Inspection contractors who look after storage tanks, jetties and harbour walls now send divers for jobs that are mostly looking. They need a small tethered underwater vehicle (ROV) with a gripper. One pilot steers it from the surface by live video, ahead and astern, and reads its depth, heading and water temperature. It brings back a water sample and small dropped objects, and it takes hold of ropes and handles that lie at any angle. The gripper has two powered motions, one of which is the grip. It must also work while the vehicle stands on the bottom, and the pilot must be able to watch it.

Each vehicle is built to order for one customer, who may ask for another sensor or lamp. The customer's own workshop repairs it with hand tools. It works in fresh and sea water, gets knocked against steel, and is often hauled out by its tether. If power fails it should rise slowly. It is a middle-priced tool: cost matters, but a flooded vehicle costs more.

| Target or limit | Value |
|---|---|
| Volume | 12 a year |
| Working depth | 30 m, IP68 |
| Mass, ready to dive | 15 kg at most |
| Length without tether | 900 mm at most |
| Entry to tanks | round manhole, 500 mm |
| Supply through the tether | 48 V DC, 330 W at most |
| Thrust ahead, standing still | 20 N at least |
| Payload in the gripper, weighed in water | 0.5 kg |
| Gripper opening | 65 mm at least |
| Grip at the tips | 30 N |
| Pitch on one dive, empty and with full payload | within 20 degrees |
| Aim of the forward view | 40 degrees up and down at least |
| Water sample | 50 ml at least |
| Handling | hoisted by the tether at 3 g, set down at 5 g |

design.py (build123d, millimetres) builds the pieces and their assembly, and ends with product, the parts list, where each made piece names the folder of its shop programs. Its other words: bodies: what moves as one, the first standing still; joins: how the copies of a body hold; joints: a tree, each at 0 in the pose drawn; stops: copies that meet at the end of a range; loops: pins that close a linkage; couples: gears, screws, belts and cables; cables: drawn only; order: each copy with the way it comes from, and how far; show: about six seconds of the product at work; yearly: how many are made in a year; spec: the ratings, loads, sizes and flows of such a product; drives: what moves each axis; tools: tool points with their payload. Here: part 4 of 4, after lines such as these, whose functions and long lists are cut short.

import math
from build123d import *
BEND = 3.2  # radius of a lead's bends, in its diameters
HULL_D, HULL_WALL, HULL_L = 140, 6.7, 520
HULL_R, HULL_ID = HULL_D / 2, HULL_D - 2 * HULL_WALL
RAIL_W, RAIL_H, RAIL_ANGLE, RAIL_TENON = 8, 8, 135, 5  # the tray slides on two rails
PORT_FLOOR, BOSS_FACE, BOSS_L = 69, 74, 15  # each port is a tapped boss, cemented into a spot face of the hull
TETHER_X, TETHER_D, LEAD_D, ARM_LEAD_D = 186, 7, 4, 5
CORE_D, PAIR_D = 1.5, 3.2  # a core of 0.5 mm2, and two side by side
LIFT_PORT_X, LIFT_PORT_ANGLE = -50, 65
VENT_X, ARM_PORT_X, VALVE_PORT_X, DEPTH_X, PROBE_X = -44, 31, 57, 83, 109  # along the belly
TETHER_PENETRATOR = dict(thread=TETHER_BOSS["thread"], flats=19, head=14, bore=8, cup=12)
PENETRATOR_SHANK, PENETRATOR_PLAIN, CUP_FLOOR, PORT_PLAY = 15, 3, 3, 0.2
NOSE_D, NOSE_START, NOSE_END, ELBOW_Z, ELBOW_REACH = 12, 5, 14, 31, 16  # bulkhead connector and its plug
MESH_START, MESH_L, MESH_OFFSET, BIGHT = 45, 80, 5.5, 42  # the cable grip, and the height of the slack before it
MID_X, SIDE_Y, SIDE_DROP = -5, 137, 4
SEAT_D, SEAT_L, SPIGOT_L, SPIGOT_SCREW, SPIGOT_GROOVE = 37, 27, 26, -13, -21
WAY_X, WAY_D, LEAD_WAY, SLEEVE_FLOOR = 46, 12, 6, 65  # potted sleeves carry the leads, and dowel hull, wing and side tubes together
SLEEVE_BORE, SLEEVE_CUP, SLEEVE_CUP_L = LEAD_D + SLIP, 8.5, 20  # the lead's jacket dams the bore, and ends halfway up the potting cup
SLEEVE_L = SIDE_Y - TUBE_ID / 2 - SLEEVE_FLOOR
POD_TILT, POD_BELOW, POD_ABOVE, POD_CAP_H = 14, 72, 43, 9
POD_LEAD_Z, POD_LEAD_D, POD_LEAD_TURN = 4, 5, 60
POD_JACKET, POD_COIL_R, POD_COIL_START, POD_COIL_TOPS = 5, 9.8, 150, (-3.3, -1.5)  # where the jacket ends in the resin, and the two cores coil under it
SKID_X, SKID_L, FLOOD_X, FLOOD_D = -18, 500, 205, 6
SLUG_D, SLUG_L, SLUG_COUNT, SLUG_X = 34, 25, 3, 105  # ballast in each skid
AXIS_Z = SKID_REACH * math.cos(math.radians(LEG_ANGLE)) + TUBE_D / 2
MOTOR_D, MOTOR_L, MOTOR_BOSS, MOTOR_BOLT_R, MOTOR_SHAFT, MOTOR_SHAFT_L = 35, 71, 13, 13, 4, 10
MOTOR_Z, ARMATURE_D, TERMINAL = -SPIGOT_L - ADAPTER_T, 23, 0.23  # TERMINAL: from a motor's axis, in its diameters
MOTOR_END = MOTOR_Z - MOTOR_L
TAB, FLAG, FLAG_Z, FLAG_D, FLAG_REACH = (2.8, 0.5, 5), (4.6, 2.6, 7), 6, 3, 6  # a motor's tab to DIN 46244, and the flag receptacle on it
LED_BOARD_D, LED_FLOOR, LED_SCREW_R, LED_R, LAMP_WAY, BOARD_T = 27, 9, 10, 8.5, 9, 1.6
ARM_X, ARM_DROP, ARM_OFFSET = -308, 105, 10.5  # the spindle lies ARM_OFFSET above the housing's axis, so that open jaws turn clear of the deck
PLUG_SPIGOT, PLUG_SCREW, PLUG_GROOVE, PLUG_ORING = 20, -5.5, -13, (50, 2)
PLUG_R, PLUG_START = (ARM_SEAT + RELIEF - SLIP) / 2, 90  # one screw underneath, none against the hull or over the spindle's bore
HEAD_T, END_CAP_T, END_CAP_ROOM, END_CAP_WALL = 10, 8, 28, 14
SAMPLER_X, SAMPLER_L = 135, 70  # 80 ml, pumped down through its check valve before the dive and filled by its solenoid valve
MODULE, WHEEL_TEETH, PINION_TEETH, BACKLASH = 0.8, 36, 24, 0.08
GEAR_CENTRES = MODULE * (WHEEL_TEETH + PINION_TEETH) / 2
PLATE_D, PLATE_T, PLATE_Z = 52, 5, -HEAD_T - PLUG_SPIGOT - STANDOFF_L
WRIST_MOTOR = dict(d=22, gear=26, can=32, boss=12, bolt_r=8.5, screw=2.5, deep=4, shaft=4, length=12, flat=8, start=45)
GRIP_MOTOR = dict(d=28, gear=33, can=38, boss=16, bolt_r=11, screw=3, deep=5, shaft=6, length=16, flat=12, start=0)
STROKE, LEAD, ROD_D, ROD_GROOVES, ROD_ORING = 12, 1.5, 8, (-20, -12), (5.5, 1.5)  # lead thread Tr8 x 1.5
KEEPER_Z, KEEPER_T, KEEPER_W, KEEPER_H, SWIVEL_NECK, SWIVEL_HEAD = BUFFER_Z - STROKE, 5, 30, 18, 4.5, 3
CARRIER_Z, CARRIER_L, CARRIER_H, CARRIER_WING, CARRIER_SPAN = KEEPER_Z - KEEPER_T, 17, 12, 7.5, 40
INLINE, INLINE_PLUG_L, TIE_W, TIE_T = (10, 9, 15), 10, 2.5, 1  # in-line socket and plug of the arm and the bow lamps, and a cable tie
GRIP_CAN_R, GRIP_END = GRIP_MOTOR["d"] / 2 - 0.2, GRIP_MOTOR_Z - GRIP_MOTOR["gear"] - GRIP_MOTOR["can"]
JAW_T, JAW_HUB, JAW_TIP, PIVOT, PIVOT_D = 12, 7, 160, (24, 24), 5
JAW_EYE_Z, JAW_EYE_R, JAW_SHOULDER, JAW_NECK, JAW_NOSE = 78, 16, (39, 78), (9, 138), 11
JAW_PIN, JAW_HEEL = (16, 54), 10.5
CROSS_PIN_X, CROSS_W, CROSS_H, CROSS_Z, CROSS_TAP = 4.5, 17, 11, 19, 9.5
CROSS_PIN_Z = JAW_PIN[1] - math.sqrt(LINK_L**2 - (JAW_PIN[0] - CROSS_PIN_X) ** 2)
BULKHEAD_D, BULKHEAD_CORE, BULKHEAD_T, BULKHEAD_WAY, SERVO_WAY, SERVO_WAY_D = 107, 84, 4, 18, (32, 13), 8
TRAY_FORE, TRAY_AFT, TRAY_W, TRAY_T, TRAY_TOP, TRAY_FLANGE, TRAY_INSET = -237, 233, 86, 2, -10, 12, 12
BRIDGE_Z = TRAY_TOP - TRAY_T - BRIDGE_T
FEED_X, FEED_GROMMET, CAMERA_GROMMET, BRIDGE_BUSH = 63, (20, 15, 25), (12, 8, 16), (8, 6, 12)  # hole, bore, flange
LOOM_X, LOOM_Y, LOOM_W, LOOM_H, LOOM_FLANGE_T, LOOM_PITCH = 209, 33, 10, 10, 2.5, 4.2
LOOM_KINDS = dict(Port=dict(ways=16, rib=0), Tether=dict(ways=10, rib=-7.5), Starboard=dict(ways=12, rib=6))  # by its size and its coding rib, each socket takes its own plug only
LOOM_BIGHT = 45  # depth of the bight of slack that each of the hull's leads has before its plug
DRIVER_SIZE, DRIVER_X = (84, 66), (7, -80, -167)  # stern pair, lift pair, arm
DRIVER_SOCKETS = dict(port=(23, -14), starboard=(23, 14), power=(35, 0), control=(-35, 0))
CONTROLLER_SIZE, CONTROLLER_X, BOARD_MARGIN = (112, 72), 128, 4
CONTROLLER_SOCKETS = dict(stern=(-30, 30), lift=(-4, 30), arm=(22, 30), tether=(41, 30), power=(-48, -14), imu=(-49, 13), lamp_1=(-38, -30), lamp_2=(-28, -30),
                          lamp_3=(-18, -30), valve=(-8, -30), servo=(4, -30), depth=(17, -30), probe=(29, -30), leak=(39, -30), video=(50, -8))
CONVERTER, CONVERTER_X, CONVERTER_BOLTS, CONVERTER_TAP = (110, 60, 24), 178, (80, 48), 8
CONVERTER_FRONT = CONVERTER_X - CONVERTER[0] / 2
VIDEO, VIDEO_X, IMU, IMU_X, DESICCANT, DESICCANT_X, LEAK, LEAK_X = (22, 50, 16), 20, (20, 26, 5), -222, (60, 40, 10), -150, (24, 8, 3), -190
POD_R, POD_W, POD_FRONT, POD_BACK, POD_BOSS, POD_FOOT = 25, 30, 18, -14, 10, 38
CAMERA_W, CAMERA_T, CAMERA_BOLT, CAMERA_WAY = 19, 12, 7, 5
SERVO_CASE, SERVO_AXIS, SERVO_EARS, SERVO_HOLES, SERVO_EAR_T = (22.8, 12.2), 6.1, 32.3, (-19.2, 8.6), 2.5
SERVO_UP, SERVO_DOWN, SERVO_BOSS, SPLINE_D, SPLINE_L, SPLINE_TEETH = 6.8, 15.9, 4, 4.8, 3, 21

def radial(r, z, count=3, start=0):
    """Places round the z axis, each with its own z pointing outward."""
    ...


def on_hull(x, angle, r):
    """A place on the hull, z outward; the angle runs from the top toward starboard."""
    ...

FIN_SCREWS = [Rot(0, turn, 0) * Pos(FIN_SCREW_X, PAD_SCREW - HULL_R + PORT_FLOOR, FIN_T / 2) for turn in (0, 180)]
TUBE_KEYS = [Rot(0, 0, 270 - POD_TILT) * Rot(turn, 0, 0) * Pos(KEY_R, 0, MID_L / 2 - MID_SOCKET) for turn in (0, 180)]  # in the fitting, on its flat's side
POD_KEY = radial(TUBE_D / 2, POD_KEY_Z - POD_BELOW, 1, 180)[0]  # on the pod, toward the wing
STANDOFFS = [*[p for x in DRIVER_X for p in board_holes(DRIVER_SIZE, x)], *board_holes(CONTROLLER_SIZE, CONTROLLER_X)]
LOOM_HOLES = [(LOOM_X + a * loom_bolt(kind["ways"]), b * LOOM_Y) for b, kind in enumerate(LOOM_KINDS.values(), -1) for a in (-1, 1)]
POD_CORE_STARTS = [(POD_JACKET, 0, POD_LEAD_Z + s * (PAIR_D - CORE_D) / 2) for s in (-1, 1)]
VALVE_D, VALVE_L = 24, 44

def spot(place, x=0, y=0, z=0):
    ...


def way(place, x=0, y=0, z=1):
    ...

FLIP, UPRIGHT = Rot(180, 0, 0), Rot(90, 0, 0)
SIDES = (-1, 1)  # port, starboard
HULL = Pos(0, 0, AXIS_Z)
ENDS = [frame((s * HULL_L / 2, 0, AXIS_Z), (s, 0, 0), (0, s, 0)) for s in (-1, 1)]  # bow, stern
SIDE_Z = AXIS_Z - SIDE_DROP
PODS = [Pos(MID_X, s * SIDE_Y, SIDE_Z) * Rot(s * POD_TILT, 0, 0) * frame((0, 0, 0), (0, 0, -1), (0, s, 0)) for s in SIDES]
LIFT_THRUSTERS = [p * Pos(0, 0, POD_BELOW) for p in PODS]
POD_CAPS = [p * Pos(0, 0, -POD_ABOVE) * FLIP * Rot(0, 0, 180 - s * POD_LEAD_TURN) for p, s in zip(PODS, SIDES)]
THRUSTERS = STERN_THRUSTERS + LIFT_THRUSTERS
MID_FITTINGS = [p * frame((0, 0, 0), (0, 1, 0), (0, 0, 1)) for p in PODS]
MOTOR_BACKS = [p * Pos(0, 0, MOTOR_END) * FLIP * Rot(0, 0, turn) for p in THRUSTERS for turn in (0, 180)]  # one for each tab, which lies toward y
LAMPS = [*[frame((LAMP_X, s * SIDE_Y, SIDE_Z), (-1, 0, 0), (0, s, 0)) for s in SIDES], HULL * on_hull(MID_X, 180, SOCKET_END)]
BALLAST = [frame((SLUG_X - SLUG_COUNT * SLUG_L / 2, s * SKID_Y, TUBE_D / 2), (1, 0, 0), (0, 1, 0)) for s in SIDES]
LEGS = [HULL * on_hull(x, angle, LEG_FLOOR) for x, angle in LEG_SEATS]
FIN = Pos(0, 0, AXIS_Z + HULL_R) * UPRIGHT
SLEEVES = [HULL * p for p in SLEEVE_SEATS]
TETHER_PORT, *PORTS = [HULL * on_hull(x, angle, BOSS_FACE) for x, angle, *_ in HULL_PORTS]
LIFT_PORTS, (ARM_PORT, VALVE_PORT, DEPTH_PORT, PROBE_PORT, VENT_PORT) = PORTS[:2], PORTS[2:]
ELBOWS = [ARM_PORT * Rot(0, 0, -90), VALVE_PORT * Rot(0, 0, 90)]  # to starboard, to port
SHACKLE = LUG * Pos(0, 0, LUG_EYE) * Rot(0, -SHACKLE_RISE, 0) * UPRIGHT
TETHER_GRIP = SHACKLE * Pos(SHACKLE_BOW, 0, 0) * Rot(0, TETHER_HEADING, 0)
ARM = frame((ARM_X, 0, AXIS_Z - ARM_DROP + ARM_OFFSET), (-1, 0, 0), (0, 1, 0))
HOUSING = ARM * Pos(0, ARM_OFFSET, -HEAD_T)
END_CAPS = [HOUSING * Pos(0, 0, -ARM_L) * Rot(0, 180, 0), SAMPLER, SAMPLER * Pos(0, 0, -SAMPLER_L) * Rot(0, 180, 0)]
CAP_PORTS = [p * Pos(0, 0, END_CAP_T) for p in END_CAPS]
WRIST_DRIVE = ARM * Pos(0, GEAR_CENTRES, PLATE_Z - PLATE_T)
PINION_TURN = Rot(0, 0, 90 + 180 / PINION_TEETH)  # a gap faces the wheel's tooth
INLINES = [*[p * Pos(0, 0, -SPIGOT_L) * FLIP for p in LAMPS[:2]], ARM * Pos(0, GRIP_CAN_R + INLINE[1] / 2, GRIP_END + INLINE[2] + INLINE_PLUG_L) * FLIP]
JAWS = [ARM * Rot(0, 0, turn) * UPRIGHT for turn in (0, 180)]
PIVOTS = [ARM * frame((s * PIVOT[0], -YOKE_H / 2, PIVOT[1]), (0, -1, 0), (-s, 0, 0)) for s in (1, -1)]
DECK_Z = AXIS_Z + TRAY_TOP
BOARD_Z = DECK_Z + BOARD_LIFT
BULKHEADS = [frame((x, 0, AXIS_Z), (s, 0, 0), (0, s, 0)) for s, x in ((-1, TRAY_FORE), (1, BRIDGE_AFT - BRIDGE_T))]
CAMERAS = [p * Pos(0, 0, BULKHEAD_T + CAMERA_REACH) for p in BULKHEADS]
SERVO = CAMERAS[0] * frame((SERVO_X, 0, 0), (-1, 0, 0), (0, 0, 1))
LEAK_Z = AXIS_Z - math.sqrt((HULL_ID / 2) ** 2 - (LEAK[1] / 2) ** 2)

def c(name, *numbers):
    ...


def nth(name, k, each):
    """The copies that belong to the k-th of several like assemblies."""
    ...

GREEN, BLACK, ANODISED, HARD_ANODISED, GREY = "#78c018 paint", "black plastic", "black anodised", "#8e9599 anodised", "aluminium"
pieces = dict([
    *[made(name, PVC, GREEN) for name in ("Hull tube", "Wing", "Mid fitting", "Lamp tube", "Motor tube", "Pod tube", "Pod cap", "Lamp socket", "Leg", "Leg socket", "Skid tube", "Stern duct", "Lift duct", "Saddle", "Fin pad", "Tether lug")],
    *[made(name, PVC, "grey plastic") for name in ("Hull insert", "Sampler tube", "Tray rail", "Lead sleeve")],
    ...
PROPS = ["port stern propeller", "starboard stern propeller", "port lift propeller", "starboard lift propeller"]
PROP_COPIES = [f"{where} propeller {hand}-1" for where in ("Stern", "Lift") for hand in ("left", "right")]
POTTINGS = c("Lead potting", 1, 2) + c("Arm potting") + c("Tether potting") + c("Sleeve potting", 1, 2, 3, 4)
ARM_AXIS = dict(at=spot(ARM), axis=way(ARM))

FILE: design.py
bodies = {
    "frame": c("Hull tube"),
    **{name: [PROP_COPIES[k - 1], *[f"{part}-{k}" for part in ("Thruster rotor", "Motor hub", "Motor set screw", "Coupling disc", "Shaft hub", "Shaft set screw", "Propeller shaft",
                                                                "Motor bearing inner", "Nose bearing inner", "Drive pin", "Propeller washer", "Propeller nut")]]
       for k, name in enumerate(PROPS, 1)},
    "wrist": c("Spindle") + c("Wrist bearing inner", 1, 2) + c("Wrist wheel") + c("Wheel set screw") + c("Spindle circlip") + c("Yoke") + c("Yoke screw", 1, 2) + c("Pivot pin", 1, 2) + c("Pivot clip", 1, 2),
    "pinion": c("Wrist pinion") + c("Pinion set screw") + c("Pinion bearing inner") + c("Wrist motor shaft"),
    "push rod": c("Push rod") + c("Rod seal", 1, 2) + c("Crosshead") + c("Crosshead pin", 1, 2),
    "nut": c("Drive nut") + c("Nut carrier") + c("Swivel keeper") + c("Keeper screw", 1, 2),
    "lead screw": c("Lead screw") + c("Lead set screw") + c("Thrust bearing inner", 1, 2) + c("Grip motor shaft"),
    **{f"jaw {k}": c("Jaw", k) + c("Jaw pin", k) + c("Jaw pad", k) for k in (1, 2)},
    **{f"link {k}": c("Link", k) for k in (1, 2)},
    "camera": c("Tilt pod") + c("Tilt pin") + c("Tilt servo output") + c("Tilt servo horn") + c("Camera") + c("Camera screw", 1, 2),
}

joints = [
    *[dict(name=name, type="hinge", on="frame", moves=name, at=spot(p), axis=way(p)) for name, p in zip(PROPS, THRUSTERS)],
    dict(name="wrist", type="hinge", on="frame", moves="wrist", **ARM_AXIS),
    dict(name="wrist motor", type="hinge", on="frame", moves="pinion", at=spot(WRIST_DRIVE), axis=way(ARM)),
    dict(name="grip", type="slide", on="frame", moves="nut", range=[0, STROKE], **ARM_AXIS),
    dict(name="lead screw", type="hinge", on="frame", moves="lead screw", **ARM_AXIS),
    dict(name="push rod", type="slide", on="wrist", moves="push rod", range=[0, STROKE], **ARM_AXIS),
    *[dict(name=f"jaw {k}", type="hinge", on="wrist", moves=f"jaw {k}", at=spot(p, *PIVOT), axis=way(p, z=-1)) for k, p in enumerate(JAWS, 1)],
    *[dict(name=f"link {k}", type="hinge", on="push rod", moves=f"link {k}", at=spot(p, CROSS_PIN_X, CROSS_PIN_Z), axis=way(p)) for k, p in enumerate(JAWS, 1)],
    dict(name="camera tilt", type="hinge", on="frame", moves="camera", at=spot(CAMERAS[0]), axis=[0, 1, 0], range=[-45, 45]),
]

# The frame is solvent-cemented, with epoxy on its key pins, under the floats and where the sleeves enter the side tubes; the small modules on the tray stick on their own pads.
# Stainless screws and pins in wet aluminium are bedded in an insulating jointing compound instead.
joins = [
    *[[copy, "Hull tube-1", "glue"] for copy in c("Hull insert", 1, 2) + c("Tray rail", 1, 2) + c("Wing", 1, 2) + c("Leg", 1, 2, 3, 4) + c("Leg socket", 1, 2, 3, 4) + c("Saddle", 1, 2, 3) + c("Fin pad") + c("Hull float", 1, 2) + c("Lamp socket")
      + nth("Port boss", 1, len(PORTS)) + c("Tether boss") + c("Tether lug") + c("Leak probe")],
    *[[f"{a}-{k}", f"{b}-{k}", "glue"] for k in (1, 2) for a, b in (("Lamp tube", "Mid fitting"), ("Motor tube", "Mid fitting"), ("Pod tube", "Mid fitting"), ("Lamp tube", "Wing"), ("Motor tube", "Wing"),
                                                                    ("Mid fitting", "Wing"), ("Pod potting", "Pod cap"), ("Jaw pad", "Jaw"), ("Pod key", "Pod tube"), ("Inline socket", "Lamp potting"))],
    *[[key, f"Mid fitting-{k}", "glue"] for k in (1, 2) for key in nth("Tube key", k, 2)],
    *[[sleeve, other, "glue"] for k in (1, 2) for sleeve, tube in zip(nth("Lead sleeve", k, 2), ("Lamp tube", "Motor tube")) for other in ("Hull tube-1", f"Wing-{k}", f"{tube}-{k}")],
    *[[other, f"Leg-{k}", "glue"] for k in (1, 2, 3, 4) for other in (f"Skid tube-{(k + 1) // 2}", f"Leg socket-{k}")],
    *[[flag, f"Thruster motor-{k}", "press"] for k in (1, 2, 3, 4) for flag in nth("Motor terminal", k, 2)],
    ["Cable tie-1", "Grip motor-1", "tie"], ["Cable tie-1", "Inline socket-3", "tie"],
    *[[*pair, "glue"] for pair in zip(POTTINGS, c("Penetrator", 1, 2, 3) + c("Tether penetrator") + c("Lead sleeve", 1, 2, 3, 4))],
    ["Tether grip-1", "Shackle-1", "linked"], ["Ring dowel-1", "Stern ring-1", "press"], ["Bridge bush-1", "Heat bridge-1", "press"], ["Grip buffer-1", "Gear plate-1", "glue"],
    *[[f"Motor adapter-{k}", f"Thruster body-{k}", "glue"] for k in (1, 2, 3, 4)], ["Crosshead-1", "Push rod-1", "glue"],
    *[[f"Lamp potting-{k}", f"Lamp body-{k}", "glue"] for k in (1, 2, 3)],
    *[[copy, "Tray-1", "glue"] for copy in c("Video link") + c("Attitude sensor") + c("Desiccant")],
    *[[copy, "Tray-1", "press"] for copy in nth("Board standoff", 1, len(STANDOFFS)) + c("Tray nut", 1, 2)],
    *[[copy, f"Propeller shaft-{k}", "press"] for k in (1, 2, 3, 4) for copy in c("Motor bearing inner", k) + c("Nose bearing inner", k) + c("Drive pin", k)],
    *[[copy, f"Thruster body-{k}", "press"] for k in (1, 2, 3, 4) for copy in nth("Shaft seal", k, 2)],
    *[[copy, "Arm head-1", "press"] for copy in c("Wrist seal") + c("Wrist bearing outer", 1, 2)],
    *[[f"{a}-{k}", b, "press"] for k in (1, 2) for a, b in (("Thrust bearing inner", "Lead screw-1"), ("Crosshead pin", "Crosshead-1"), ("Jaw pin", f"Jaw-{k}"))],
    *[[f"Clamp cap-{k}", tube, "clamp"] for k, tube in enumerate(("Arm housing-1", "Arm housing-1", "Sampler tube-1"), 1)],
    ["Pinion bearing inner-1", "Wrist pinion-1", "press"], ["Tilt pin-1", "Tilt pod-1", "glue"], ["Tilt servo horn-1", "Tilt pod-1", "glue"],
]


# ---------------------------------------------------------------- order of assembly
def put(what, place=Pos(), travel=40, x=0, y=0, z=1):
    """The copies come in from that direction of the place."""
    return {"put": what, "from": way(place, x, y, z), "travel": travel}


def each(what, places, travel=25):
    return [put([copy], p, travel) for copy, p in zip(what, places)]


def group(name, first, *steps):
    return {"group": name, "steps": [{"put": first}, *steps]}


def bearing(name, k):
    return c(f"{name} bearing inner", k) + c(f"{name} bearing outer", k)


def stretched(what):
    return {"put": what, "in_place": "opened"}


def poured(what):
    return {"put": what, "in_place": "poured"}


def potted(name, piece, potting):
    """Potted on the bench with the cup upright, and tested; a lead's contacts go into their plug once they are through their hole."""
    return group(name, piece, poured(potting))


def side_steps(k):
    """The fitting's flat, its two pins and the pod's keyway set all three tubes before the cement grabs."""
    yield group(f"pod {k}", c("Pod tube", k), put(c("Pod key", k), LIFT_THRUSTERS[k - 1] * POD_KEY, 10))
    yield group(f"side {k}", c("Mid fitting", k), *each(nth("Tube key", k, 2), [MID_FITTINGS[k - 1] * p for p in TUBE_KEYS]), put([f"@pod {k}"], PODS[k - 1], 90),
                put(c("Lamp tube", k), LAMPS[k - 1]), put(c("Motor tube", k), THRUSTERS[k - 1]))


def frame_steps():
    yield {"put": c("Hull tube")}
    yield put(c("Hull insert"), ENDS[0])
    yield put(c("Tray rail", 1, 2), ENDS[1], HULL_L)
    yield put(c("Hull insert", 2), ENDS[1])
    for k, s in enumerate(SIDES, 1):
        for n in (2 * k - 1, 2 * k):
            yield potted(f"sleeve {n}", c("Lead sleeve", n), c("Sleeve potting", n))
            yield put([f"@sleeve {n}"], y=s, z=0)
        yield put(c("Wing", k), travel=70, y=s, z=0)
        yield from side_steps(k)
        yield put([f"@side {k}"], travel=60, y=s, z=0)
    for k, p in enumerate(LEGS, 1):
        yield group(f"leg {k}", c("Leg", k), put(c("Leg socket", k), p, z=-1))
        yield put([f"@leg {k}"], p)
    yield from each(c("Skid tube", 1, 2), LEGS[::2])
    yield put(c("Saddle", 1, 2, 3) + c("Lamp socket"), z=-1)
    yield put(c("Fin pad") + c("Tether lug"))
    yield put(c("Hull float", 1, 2))
    for k, p in enumerate((ARM_PORT, VALVE_PORT), 1):  # a keyed connector is tightened in its boss on the bench; the boss is cemented in with the key turned to its elbow's side
        n = len(LIFT_PORTS) + k
        yield group(f"connector {k}", c("Port boss", n), put(c("Port seal", n), p), put(c("Bulkhead connector", k), p))
        yield put([f"@connector {k}"], p)
    for k in (1, 2):  # a lift lead is potted into both; its penetrator is screwed in with the cap hanging free
        yield group(f"pod cap {k}", c("Pod cap", k), poured(c("Pod potting", k)), stretched(c("Pod seal", k)))
        yield potted(f"lift lead {k}", c("Penetrator", k), c("Lead potting", k))
    fittings = ["@lift lead 1", "@lift lead 2"] + c("Depth sensor") + c("Temperature probe") + c("Vacuum plug") + c("Tether penetrator")
    unkeyed = (1, 2, 5, 6, 7)
    for parts in (c("Port boss", *unkeyed) + c("Tether boss"), c("Port seal", *unkeyed) + c("Tether seal"), fittings):
        yield from each(parts, [*[PORTS[n - 1] for n in unkeyed], TETHER_PORT], 18)
    yield poured(c("Tether potting"))
    yield {"put": c("Leak probe"), "path": [[0, 0, 30], [-100, 0, 0]]}


def pod_steps(k):
    p = POD_CAPS[k - 1]
    yield put(nth("Motor terminal", k + 2, 2), p)
    yield put([f"@pod cap {k}"], p)
    yield from each(nth("Pod cap screw", k, 3), [p * q for q in radial(0, 0)], 10)


def tether_steps():
    yield group("shackle", c("Shackle"), {"put": c("Tether grip"), "in_place": "threaded"})
    yield put(["@shackle"], SHACKLE, x=1, z=0)
    yield put(c("Shackle pin"), SHACKLE)


def thruster_steps(k):
    p, spokes = THRUSTERS[k - 1], [THRUSTERS[k - 1] * q for q in radial(0, 0)]
    where, n = ("Stern", k) if k < 3 else ("Lift", k - 2)
    yield group(f"shaft {k}", c("Propeller shaft", k), put(bearing("Motor", k), p, z=-1), put(bearing("Nose", k), p, 70), put(c("Shaft hub", k), p, z=-1), put(c("Shaft set screw", k), p, y=1, z=0))
    yield group(f"motor {k}", c("Thruster motor", k) + c("Thruster rotor", k), put(c("Motor hub", k), p), put(c("Motor set screw", k), spokes[0]), put(c("Coupling disc", k), p),
                put(c("Motor adapter", k), p), put(nth("Motor screw", k, 3), p))
    terminals = [put(nth("Motor terminal", k, 2), p, 10, z=-1)] if where == "Stern" else []  # pushed on outside the tube
    yield group(f"thruster {k}", c("Thruster body", k), put([f"@shaft {k}"], p, 100, z=-1), put([f"@motor {k}"], p, z=-1), *each(nth("Shaft seal", k, 2), [p, p], 60),
                stretched(c("Spigot seal", k)), put(c("Drive pin", k), spokes[0]), *terminals)
    yield put([f"@thruster {k}"], p, 110)
    yield group(f"duct {k}", c(f"{where} duct", n), put(nth(f"{where} strut", n, 3), p, z=-1), *each(nth("Duct screw", k, 3), spokes), *each(nth("Duct nut", k, 3), [q * FLIP for q in spokes], 8))
    yield put([f"@duct {k}"], p, 90)
    yield from each(nth("Strut screw", k, 3), spokes, 12)
    yield from each([PROP_COPIES[k - 1], *c("Propeller washer", k), *c("Propeller nut", k)], [p] * 3, 70)


def lamp_steps(k):
    p = LAMPS[k - 1]
    connector = [put(c("Inline socket", k) + c("Inline plug", k), p, z=-1)] if k < 3 else []  # the socket is set on the wet resin
    yield group(f"lamp {k}", c("Lamp body", k), put(c("Lamp board", k), p), put(nth("Lamp board screw", k, 2), p), poured(c("Lamp potting", k)), *connector,
                put(c("Window seal", k), p), put(c("Lamp window", k), p), put(c("Lamp bezel", k), p), stretched(c("Spigot seal", k + 4)))
    yield put([f"@lamp {k}"], p)
    yield from each(nth("Lamp screw", k, 3), [p * q for q in radial(0, 0)], 10)


def plug_screws(k, place):
    return each(nth("Plug screw", k, 3), [place * q for q in radial(0, 0, 3, PLUG_START)], 15)


def cap_steps(k, fitted):
    p = END_CAPS[k - 1]
    return group(f"cap {k}", c("End cap", k), stretched(c("Plug seal", k + 1)), put(c("Port seal", k + len(PORTS)), p), put(fitted, p)), put([f"@cap {k}"], p), *plug_screws(k + 1, p)


def arm_steps():
    yield from [group(f"jaw {k}", c("Jaw", k), put(c("Jaw pad", k), p, x=-1, z=0)) for k, p in enumerate(JAWS, 1)]
    yield group("jaws", c("Push rod"), stretched(c("Rod seal", 1, 2)), put(c("Crosshead"), ARM), put(c("Link", 1, 2), ARM), *each(c("Crosshead pin", 1, 2), JAWS),
                *[step for k, p in enumerate(JAWS, 1) for step in (put([f"@jaw {k}"], p, x=1, z=0), put(c("Jaw pin", k), p))])
    yield group("spindle", c("Spindle"), put(c("Yoke"), ARM), put(c("Yoke screw", 1, 2), ARM, 70, z=-1))
    yield group("pinion", c("Wrist pinion"), put(bearing("Pinion", 1), ARM))
    yield group("wrist drive", c("Gear plate"), put(c("Grip buffer"), ARM, z=-1), put(c("Wrist motor") + c("Wrist motor shaft"), ARM, z=-1), put(c("Wrist motor screw", 1, 2), ARM), put(["@pinion"], ARM),
                put(c("Pinion set screw"), ARM * PINION_TURN, x=1, z=0))
    yield group("screw", c("Lead screw"), put(bearing("Thrust", 1), ARM), put(bearing("Thrust", 2), ARM, z=-1))
    yield group("grip drive", c("Bearing block"), put(["@screw"], ARM), put(c("Grip motor") + c("Grip motor shaft"), ARM, z=-1), put(c("Bearing cap"), ARM), put(c("Grip motor screw", 1, 2), ARM),
                put(c("Lead set screw"), ARM, y=-1, z=0))
    yield potted("arm lead", c("Penetrator", 3), c("Arm potting"))
    yield group("arm", c("Arm head"), put(bearing("Wrist", 1), ARM), put(bearing("Wrist", 2), ARM, z=-1), put(c("Wrist seal"), ARM), put(["@spindle"], ARM, 60), put(c("Wrist wheel"), ARM, z=-1),
                put(c("Wheel set screw"), ARM, x=1, z=0), stretched(c("Spindle circlip")), put(["@jaws"], ARM, 150), *each(c("Pivot pin", 1, 2), PIVOTS, 30), stretched(c("Pivot clip", 1, 2)),
                put(c("Arm standoff", 1, 2), ARM, z=-1), put(["@wrist drive"], ARM, z=-1), put(c("Swivel keeper"), ARM, y=-1, z=0), put(c("Nut carrier"), ARM, 70, z=-1),
                put(c("Drive nut"), ARM, 70, z=-1), put(c("Keeper screw", 1, 2), ARM, 70, z=-1), put(c("Guide rod", 1, 2), ARM, 70, z=-1),
                put(["@grip drive"], ARM, 50, z=-1), put(c("Block screw", 1, 2), ARM, 90, z=-1), put(c("Inline socket", 3) + c("Inline plug", 3), ARM, y=1, z=0), {"put": c("Cable tie"), "in_place": "tied"},
                stretched(c("Plug seal")), put(c("Arm housing"), ARM, 200, z=-1), *plug_screws(1, HOUSING), *cap_steps(1, ["@arm lead"]))  # the plug is joined through the housing's open end
    yield put(["@arm"], travel=60, z=-1)
    yield group("sampler", c("Sampler tube"), *cap_steps(2, c("Sampler valve")), *cap_steps(3, c("Check valve")))
    yield put(["@sampler"], travel=60, z=-1)
    yield put(c("Clamp cap", 1, 2, 3), z=-1)
    yield put(nth("Clamp screw", 1, 6), z=-1)
    yield put(c("Elbow plug", 1, 2), z=-1)


def dome_steps(k):
    p = ENDS[k - 1]
    return stretched(nth("Ring seal", k, 2)), put(c("Dome seal", k), p, 70), put(c("Dome", k), p, 70), put(c("Dome nip ring", k), p, 70), put(c("Clamp ring", k), p, 70), put(nth("Dome screw", k, 4), p)


def tray_steps():
    bow, stern = ENDS
    for k, pod in enumerate(("Tilt pod", "Stern pod"), 1):
        horn = [put(c("Tilt servo horn"), bow, 10, x=1, z=0)] if k == 1 else []
        yield group(f"camera {k}", c(pod), put(c("Camera", k), ENDS[k - 1]), put(nth("Camera screw", k, 2), ENDS[k - 1], z=-1), *horn)
    yield group("bracket", c("Camera bracket"), put(c("Camera grommet"), bow, 10))
    yield group("bow camera", c("Bulkhead"), put(["@bracket"], bow), put(c("Bracket screw", 1, 2), bow, 60), put(c("Bracket nut", 1, 2), bow, z=-1), put(["@camera 1"], bow),
                put(c("Tilt pin"), bow, x=-1, z=0), put(c("Tilt servo") + c("Tilt servo output"), bow, x=1, z=0), put(c("Servo screw", 1, 2), bow, x=1, z=0))
    yield group("dowelled ring", c("Stern ring"), put(c("Ring dowel"), stern, z=-1))
    yield group("stern ring", c("Heat bridge"), put(c("Bridge bush"), stern, 12), put(["@camera 2"], stern), put(c("Pod screw", 1, 2), stern, z=-1), put(["@dowelled ring"], stern, 70), put(c("Bulkhead screw", 1, 2, 3, 4), stern, z=-1))
    yield group("tray", c("Tray"), put(nth("Board standoff", 1, len(STANDOFFS)), z=-1), put(c("Tray nut", 1, 2), bow, 8, z=-1), put(c("Tray grommet"), travel=10), put(["@stern ring"], stern, 140),
                put(c("Converter") + c("Desiccant") + c("Video link"), z=-1), put(nth("Converter screw", 1, 4)), *[put(c(f"{name} loom socket") + c(f"{name} loom plug")) for name in LOOM_KINDS],
                put(nth("Loom screw", 1, len(LOOM_HOLES))), put(c("Driver board", 1, 2, 3) + c("Controller board") + c("Attitude sensor")),
                put(nth("Board screw", 1, len(STANDOFFS))), put(["@bow camera"], bow), put(c("Tray screw", 1, 2), bow, 60), *dome_steps(2))
    yield put(["@tray"], stern, HULL_L + 60)
    yield group("bow ring", c("End ring"), *dome_steps(1))
    yield put(["@bow ring"], bow, 70)
    yield from [put(nth("Ring screw", k, 4), p) for k, p in enumerate(ENDS, 1)]


def ballast_steps(k):
    p = BALLAST[k - 1]
    yield from [group(f"skid cap {n}", c("Skid cap", n), stretched(c("Skid cap ring", n))) for n in (2 * k - 1, 2 * k)]
    yield group(f"ballast {k}", c("Tie rod", k), *each(nth("Ballast slug", k, SLUG_COUNT), [p] * SLUG_COUNT, SKID_L), put(c("Ballast nut", 2 * k - 1), p, SKID_L, z=-1), put(c("Ballast nut", 2 * k), p, SKID_L),
                put([f"@skid cap {2 * k}"], p))
    yield put([f"@ballast {k}"], p, SKID_L + 20)
    yield put([f"@skid cap {2 * k - 1}"], p, z=-1)


order = [*frame_steps(), *[step for k in (1, 2, 3, 4) for step in thruster_steps(k)], *pod_steps(1), *pod_steps(2), *[step for k in (1, 2, 3) for step in lamp_steps(k)], *arm_steps(),
         *tray_steps(), put(c("Fin")), *each(c("Fin screw", 1, 2), [FIN * p for p in FIN_SCREWS]), *tether_steps(), *ballast_steps(1), *ballast_steps(2)]

# ---------------------------------------------------------------- leads
def lead(d, finish, corners, start="frame", carried=0):
    """A lead along straight runs, its corners rounded; the body that it starts on carries so much of it."""
    points = [Vector(*p) for p in corners]
    runs = [(b - a).normalized() for a, b in zip(points, points[1:])]
    through = [[start, points[0] + runs[0] * along, runs[0]] for along in sorted({0, carried})]
    for corner, before, after in zip(points[1:], runs, runs[1:]):
        back = BEND * d * math.tan(math.radians(before.get_angle(after)) / 2)
        through += [["frame", corner - before * back, before], ["frame", corner + after * back, after]]
    through.append(["frame", points[-1], runs[-1]])
    return {"d": d, "finish": finish, "through": [[body, [round(v, 2) for v in p], [round(v, 4) for v in t]] for body, p, t in through]}


def socket(board_x, place, lane):
    """Corners that come down from a lane above the boards into a keyed socket."""
    return (board_x + place[0], place[1], AXIS_Z + lane), (board_x + place[0], place[1], BOARD_Z + BOARD_T)


def driver(k, name, lane):
    return socket(DRIVER_X[k], DRIVER_SOCKETS[name], lane)


def controller(name, lane):
    return socket(CONTROLLER_X, CONTROLLER_SOCKETS[name], lane)


def column(s, k):
    """Where the k-th pair of contacts lies in the port, tether or starboard connector: s is -1, 0 or 1."""
    pairs = list(LOOM_KINDS.values())[s + 1]["ways"] / 2
    return LOOM_X + (k - (pairs - 1) / 2) * LOOM_PITCH


def wall(x, angle, r=HULL_ID / 2 - 2.3):
    return spot(HULL * on_hull(x, angle, r))


def loom(s, k, x, lane):
    """Corners that join a lane beside a rail at x, follow it aft, and climb the wall through a forward bight to a side's plug."""
    at = column(s, k)
    climb = [wall(at, s * angle) for angle in (lane, *[a for a in (RAIL_ANGLE, 120, 105, 90) if a < lane - 12])]
    bight = [wall(at - LOOM_BIGHT, s * angle) for angle in (90, 65)]
    return wall(x, s * lane), *climb, *bight, (at, s * LOOM_Y, PLUG_TOP + 13), (at, s * LOOM_Y, PLUG_TOP)


def from_wing(x, s, k):
    return (x, s * TURN_R, SIDE_Z), *loom(s, k, x + 60, 120 + 4 * k)


def from_belly(x, s, k):
    return wall(x, 180, TURN_R), *loom(s, k, x + 30, 138 + 4 * k)


def from_socket(s, side, k, d, lane):
    """Corners that leave a loom socket on one side, and rise to a lane above the boards."""
    at, face = column(s, k), s * LOOM_Y + side * LOOM_W / 2
    turn = face + side * (BEND + 0.1) * d
    return (at, face, DECK_Z + 5), (at, turn, DECK_Z + 5), (at, turn, AXIS_Z + lane)


def on_tray(d, finish, s, k, target, lane):
    """From a side's socket to a board; target is a driver's number and socket, or a controller's socket."""
    return lead(d, finish, [*from_socket(s, -s, k, d, lane), *(controller(target, lane) if isinstance(target, str) else driver(*target, lane))])


def from_under(x, z, angle, lane, r=5.2):
    """Corners that run from a unit under the tray up through the grommet, at that angle round it."""
    dx, y = r * math.cos(math.radians(angle)), r * math.sin(math.radians(angle))
    return (x, y, z), (FEED_X + dx, y, z), (FEED_X + dx, y, AXIS_Z + lane)


def converter(angle, lane, r=5.2):
    return from_under(CONVERTER_FRONT, AXIS_Z + BRIDGE_Z - CONVERTER[2] / 2, angle, lane, r)


def video(angle, lane):
    return from_under(VIDEO_X + VIDEO[0] / 2, DECK_Z - TRAY_T - VIDEO[2] + 4, angle, lane)


def tether_core(d, finish, dx, dy, k, lane):
    bight = [(x, LOOM_BIGHT, AXIS_Z + lane - 5) for x in (TETHER_X + dx, column(0, k))]
    return lead(d, finish, [spot(TETHER_PORT, dx, dy, 2 - PENETRATOR_SHANK), (TETHER_X + dx, dy, AXIS_Z + lane), *bight, (column(0, k), 0, AXIS_Z + lane - 16), (column(0, k), 0, PLUG_TOP)])


def coil(place, r, start, sixths, first, last):
    """Corners of a coil of slack about the place's z, from that angle and the first height to the last."""
    return [spot(place * Rot(0, 0, start + 60 * k), r, 0, first + (last - first) * k / sixths) for k in range(sixths + 1)]


def motor_core(finish, entry, back, r, sixths, first, last):
    """From its entry, through a coil behind a motor, to the flag on one tab."""
    tail = [spot(back, x, TERMINAL * MOTOR_D, FLAG_Z) for x in (FLAG_REACH + 6.6, FLAG_REACH)]
    return lead(CORE_D, finish, [*entry, *coil(back, r, -30 - 60 * sixths, sixths, first, last), *tail])


def stern_cores(k):
    sleeve, side = SLEEVES[2 * k + 1], (PAIR_D - CORE_D) / 2
    for finish, back, dz, sixths, top in zip(POLES, MOTOR_BACKS[2 * k:], (-side, side), (12, 9), (23, 20.5)):
        entry = [Vector(spot(sleeve, z=z)) + (0, 0, SIDES[k] * dz) for z in (JACKET_END, SLEEVE_L + 9)]
        yield motor_core(finish, entry, back, 15, sixths, top, 13)


def lift_cores(k):
    cap, floor = POD_CAPS[k], POD_BELOW + POD_ABOVE + MOTOR_END
    for finish, back, start, top, sixths in zip(POLES, MOTOR_BACKS[4 + 2 * k:], POD_CORE_STARTS, POD_COIL_TOPS, POD_SIXTHS[k]):
        yield motor_core(finish, [spot(cap, *start)], back, POD_COIL_R, sixths, floor + top, FLAG_Z + 2.2)


TURN_R, PLUG_TOP, IMU_TOP = 46, DECK_Z + 2 * LOOM_H, DECK_Z + IMU[2]
POLES, JACKET_END, INLINE_END = ("red plastic", "black plastic"), SLEEVE_L - SLEEVE_CUP_L / 2, INLINE[2] + INLINE_PLUG_L
POD_SIXTHS = ((5, 8), (7, 10))  # how far each core coils in the port and in the starboard cap, in sixths of a turn
WRIST_TAIL = PLATE_Z - PLATE_T - WRIST_MOTOR["gear"] - WRIST_MOTOR["can"] - 2
WRIST_TAB, GRIP_TAB = GEAR_CENTRES - TERMINAL * WRIST_MOTOR["d"], TERMINAL * GRIP_MOTOR["d"]
ARM_ENTRY = spot(CAP_PORTS[0], z=2 - PENETRATOR_SHANK)
VALVE_LEAD = SAMPLER_X - END_CAP_T - VALVE_L / 2
SERVO_LEAD = [spot(SERVO, SERVO_AXIS, 0, 4 - SERVO_DOWN), spot(SERVO, SERVO_AXIS + 5, 0, 4 - SERVO_DOWN), spot(CAMERAS[0], *SERVO_WAY, SERVO_AXIS + 5), spot(BULKHEADS[0], *SERVO_WAY, -12),
              (IMU_X + 15, -SERVO_WAY[0], AXIS_Z + 36), *controller("servo", 36)]

# Rails and what hangs on them:
#   48 V, 8 A: surface unit (fuse, latching stop button that cuts the tether and so every drive) > tether, 2 x 1.5 mm2 > middle loom connector > converter
#   12 V, 30 A: converter > a fused lead of its own to each driver board (2 x 1.5 mm2) and to the controller
#      drivers 1 and 2: stern and lift motors, limited to 5.5 A for a second, two motors at a time, and otherwise to their 3.7 A; driver 3: wrist 0.45 A and grip 0.7 A, cut off at 1.5 times that
#      controller: three lamps, 0.22 A each; sampler valve, 0.35 A; video link with both cameras, 0.3 A
#   5 V, 2 A: controller's regulator > processor, tilt servo 0.8 A, depth, temperature, attitude and leak sensors
#   signals: tether's RS-485 pair > controller > an eight-core lead to each driver; each camera > its channel of the video link > its own pair of the tether
# Contacts of the loom connectors, from forward:
#   port, 15 of 16: stern motor 2, lift motor 2, lamp 2, leak probe 2, belly lamp 2, temperature probe 2, depth sensor 3
#   tether, 9 of 10: RS-485 with its screen 3, one empty, bow video 2, stern video 2, 48 V 2
#   starboard, 12: stern motor 2, lift motor 2, lamp 2, wrist motor 2, grip motor 2, sampler valve 2
# Bow lamps, thrusters and the arm's cap come out on their coils of slack, and are then unplugged. The tether has an aramid braid, and runs on to the surface with its floats
cables = [
    # outside
    lead(TETHER_D, "black rubber", [spot(TETHER_PORT, z=-PENETRATOR_SHANK), spot(TETHER_PORT, z=TETHER_PENETRATOR["head"] + BIGHT), *[spot(TETHER_GRIP, x, MESH_OFFSET) for x in (MESH_START - 20, 220)]]),
    lead(ARM_LEAD_D, "black rubber", [ARM_ENTRY, spot(CAP_PORTS[0], z=22), (MID_X, 52, AXIS_Z - ARM_DROP), spot(ELBOWS[0], 52, 0, ELBOW_Z), spot(ELBOWS[0], ELBOW_REACH, 0, ELBOW_Z)]),
    lead(LEAD_D, "black rubber", [*[(VALVE_LEAD, -y, AXIS_Z - ARM_DROP) for y in (VALVE_D / 2, 42)], spot(ELBOWS[1], 42, 0, ELBOW_Z), spot(ELBOWS[1], ELBOW_REACH, 0, ELBOW_Z)]),
    # in the arm: both motors to the socket, and its plug through a coil to the cap
    lead(2.4, "black rubber", [spot(ARM, 1.3, WRIST_TAB, WRIST_TAIL), spot(INLINES[2], 1.3)]),
    lead(2.4, "black rubber", [*[spot(ARM, x, GRIP_TAB, GRIP_END - 3) for x in (0, -18)], spot(INLINES[2], -18, 9, -12), spot(INLINES[2], -1.3, 0, -12), spot(INLINES[2], -1.3)]),
    lead(2.4, "black rubber", [ARM_ENTRY, spot(END_CAPS[0], z=-PLUG_SPIGOT - 1.5), *coil(END_CAPS[0], 23, 0, 5, -PLUG_SPIGOT - 1.5, -PLUG_SPIGOT - 5),
                               spot(INLINES[2], z=INLINE_END + 9.5), spot(INLINES[2], z=INLINE_END)]),
    # in the side tubes and pods
    *[core for k in (0, 1) for core in (*stern_cores(k), *lift_cores(k))],
    *[lead(LEAD_D, "black rubber", [spot(p, z=LED_FLOOR), spot(p, z=-SPIGOT_L)]) for p in LAMPS[:2]],
    *[lead(PAIR_D, "black plastic", [spot(p, z=INLINE_END), spot(p, z=INLINE_END + 8), *coil(p, 15, 0, 12, 55, 120), spot(p, z=140), spot(sleeve, z=SIDE_Y - SLEEVE_FLOOR), spot(sleeve, z=JACKET_END)])
      for p, sleeve in zip(INLINES, SLEEVES[::2])],
    # from the hull to the three plugs
    tether_core(2, "blue plastic", -1.9, -1.6, 0.5, 34), tether_core(2, "yellow plastic", 0, -2.5, 2, 38), tether_core(2, "yellow plastic", 1.9, -1.6, 3, 42), tether_core(4, "red plastic", 0, 1.4, 4, 46),
    *[lead(LEAD_D, "black rubber", [spot(p, z=JACKET_END), *from_wing(p.position.X, s, k)]) for s, pair in zip(SIDES, (SLEEVES[:2], SLEEVES[2:])) for p, k in zip(pair, (2, 0))],
    *[lead(LEAD_D, GREEN, [spot(cap, POD_JACKET, 0, POD_LEAD_Z), spot(cap, 28, 0, POD_LEAD_Z), spot(port, z=38), spot(port, z=-32), wall(LIFT_PORT_X + 40, s * 95, 58), *loom(s, 1, LIFT_PORT_X + 80, 124)])
      for s, cap, port in zip(SIDES, POD_CAPS, LIFT_PORTS)],
    lead(2, "blue plastic", [(LEAK_X, 0, LEAK_Z + LEAK[2]), *from_belly(LEAK_X, -1, 3)]),
    lead(LEAD_D, "black rubber", [spot(LAMPS[2], z=LED_FLOOR), *from_belly(MID_X, -1, 4)]),
    *[lead(d, finish, [wall(x, 180, BOSS_FACE - PENETRATOR_SHANK), *from_belly(x, s, k)])
      for d, finish, x, s, k in ((2.4, "blue plastic", DEPTH_X, -1, 6.5), (2, "blue plastic", PROBE_X, -1, 5), (3, "black rubber", ARM_PORT_X, 1, 3.5), (2, "black rubber", VALVE_PORT_X, 1, 5))],
    # from the three sockets to the boards
    *[on_tray(d, "black rubber", s, k, (board, side), lane) for s, side in zip(SIDES, ("port", "starboard")) for d, k, board, lane in ((3, 0, 0, 16), (3, 1, 1, 20))],
    on_tray(2.4, "black rubber", 1, 3, (2, "port"), 27), on_tray(2.4, "black rubber", 1, 4, (2, "starboard"), 24),
    *[on_tray(2, "black rubber", s, k, name, lane) for s, k, name, lane in ((-1, 2, "lamp_1", 30), (1, 2, "lamp_2", 32), (-1, 4, "lamp_3", 27), (1, 5, "valve", 34))],
    *[on_tray(d, "blue plastic", -1, k, name, lane) for d, k, name, lane in ((2, 3, "leak", 13), (2, 5, "probe", 23), (2.4, 6.5, "depth", 25))],
    lead(2, "blue plastic", [*from_socket(0, -1, 0.5, 2, 12), *controller("tether", 12)]),
    *[lead(2, "yellow plastic", [*from_socket(0, -1, k, 2, lane), *video(angle, lane)[::-1]]) for k, angle, lane in ((2, 255, 35), (3, 212, 37.5))],
    lead(4, "red plastic", [*from_socket(0, 1, 4, 4, 38), *converter(70, 38)[::-1]]),
    # on the tray
    *[lead(4, "red plastic", [*converter(angle, lane), *driver(k, "power", lane)]) for k, (angle, lane) in enumerate(((23, 13), (-23, 20), (-70, 24)))],
    lead(3, "red plastic", [*converter(0, 28, 0), *controller("power", 28)]),
    *[lead(3, "grey plastic", [*driver(k, "control", 28 + 3.5 * k)[::-1], *controller(name, 28 + 3.5 * k)]) for k, name in enumerate(("stern", "lift", "arm"))],
    lead(2, "blue plastic", [(IMU_X, 8, IMU_TOP), (IMU_X, 8, AXIS_Z + 39), *controller("imu", 39)]),
    lead(2, "red plastic", [*video(180, 33), *controller("video", 33)]),
    lead(2, "yellow plastic", [spot(CAMERAS[0], z=-CAMERA_T / 2), (IMU_X - 4, 0, AXIS_Z), (IMU_X - 4, 0, AXIS_Z + 41), *video(105, 41)[::-1]], "camera", -POD_BACK - CAMERA_T / 2),
    lead(2, "yellow plastic", [spot(CAMERAS[1], z=-CAMERA_T / 2), spot(BULKHEADS[1], z=-7), spot(BULKHEADS[1], -8, 40, -7), *video(148, 40)[::-1]]),
    *[lead(1.2, finish, [Vector(corner) + (0, side, 0) for corner in SERVO_LEAD]) for side, finish in ((-1.3, "orange plastic"), (0, "red plastic"), (1.3, "brown plastic"))],
]

product = {
    "name": "Tethered inspection ROV with gripper",
    "yearly": 12,
    "pieces": pieces,
    "bodies": bodies,
    "joins": joins,
    "joints": joints,
    "loops": [*[{"between": [f"link {k}", f"jaw {k}"], "at": spot(p, *JAW_PIN), "axis": way(p)} for k, p in enumerate(JAWS, 1)],
              {"between": ["push rod", "nut"], "at": spot(ARM, z=CARRIER_Z - SWIVEL_HEAD / 2), "axis": way(ARM)}],
    "couples": [{"follows": "wrist motor", "drive": "wrist", "ratio": -WHEEL_TEETH / PINION_TEETH, "between": ["Wrist pinion-1", "Wrist wheel-1"]},
                {"follows": "lead screw", "drive": "grip", "ratio": -360 / LEAD, "between": ["Lead screw-1", "Drive nut-1"]}],
    "stops": [{"joint": "grip", "at": 0, "between": ["Jaw pad-1", "Jaw pad-2"]}, {"joint": "grip", "at": STROKE, "between": ["Swivel keeper-1", "Grip buffer-1"]}],
    "drives": [*[{"joint": name, "by": [f"Thruster motor-{k}", f"Thruster rotor-{k}"], "rated": 0.105, "peak": 0.16, "speed": 3200 * 6} for k, name in enumerate(PROPS, 1)],
               {"joint": "wrist", "by": ["Wrist motor-1", "Wrist motor shaft-1"], "rated": 1.1, "peak": 1.6, "speed": 80},
               {"joint": "grip", "by": ["Grip motor-1", "Grip motor shaft-1"], "rated": 350, "peak": 520, "speed": 2.5},
               {"joint": "camera tilt", "by": ["Tilt servo-1", "Tilt servo output-1"], "rated": 0.06, "peak": 0.18, "speed": 60}],
    "tools": [{"on": "Yoke-1", "at": spot(ARM, z=JAW_EYE_Z), "payload_kg": 0.5}],
    "cables": cables,
    "order": order,
    "show": [{"light": True, "move": {"camera tilt": -35, PROPS[2]: 720, PROPS[3]: -720}, "seconds": 1.2},
             {"move": {"grip": STROKE, PROPS[0]: 1080, PROPS[1]: -1080}, "seconds": 1.6},
             {"move": {"grip": 0, "camera tilt": 20}, "seconds": 1.4},
             {"move": {"wrist": 180, PROPS[2]: -720, PROPS[3]: 720}, "seconds": 1.6},
             {"move": {"camera tilt": 0, PROPS[0]: 0, PROPS[1]: 0}, "seconds": 1}],
    "spec": {"grams": 13500, "volts": 48, "watts": 330, "ip": 68,
             "work": [{"drive": "grip", "by": "motor", "out": "jaw 1", "travel": 15, "newtons": 30 * (JAW_TIP - PIVOT[1]), "rated": 350}],  # 30 N at the tips
             "loads": [{"on": "Yoke-1", "newtons": 10, "way": [0, 0, -1]}, {"on": "Tether lug-1", "at": spot(SHACKLE), "newtons": 400, "way": [0.7, 0, 0.7]},  # hoisted by its tether's grip and shackle, at 3 g
                       {"on": "Hull tube-1", "newtons": 660, "way": [0, 0, -1]}]},  # set down on its skids, at 5 g
}
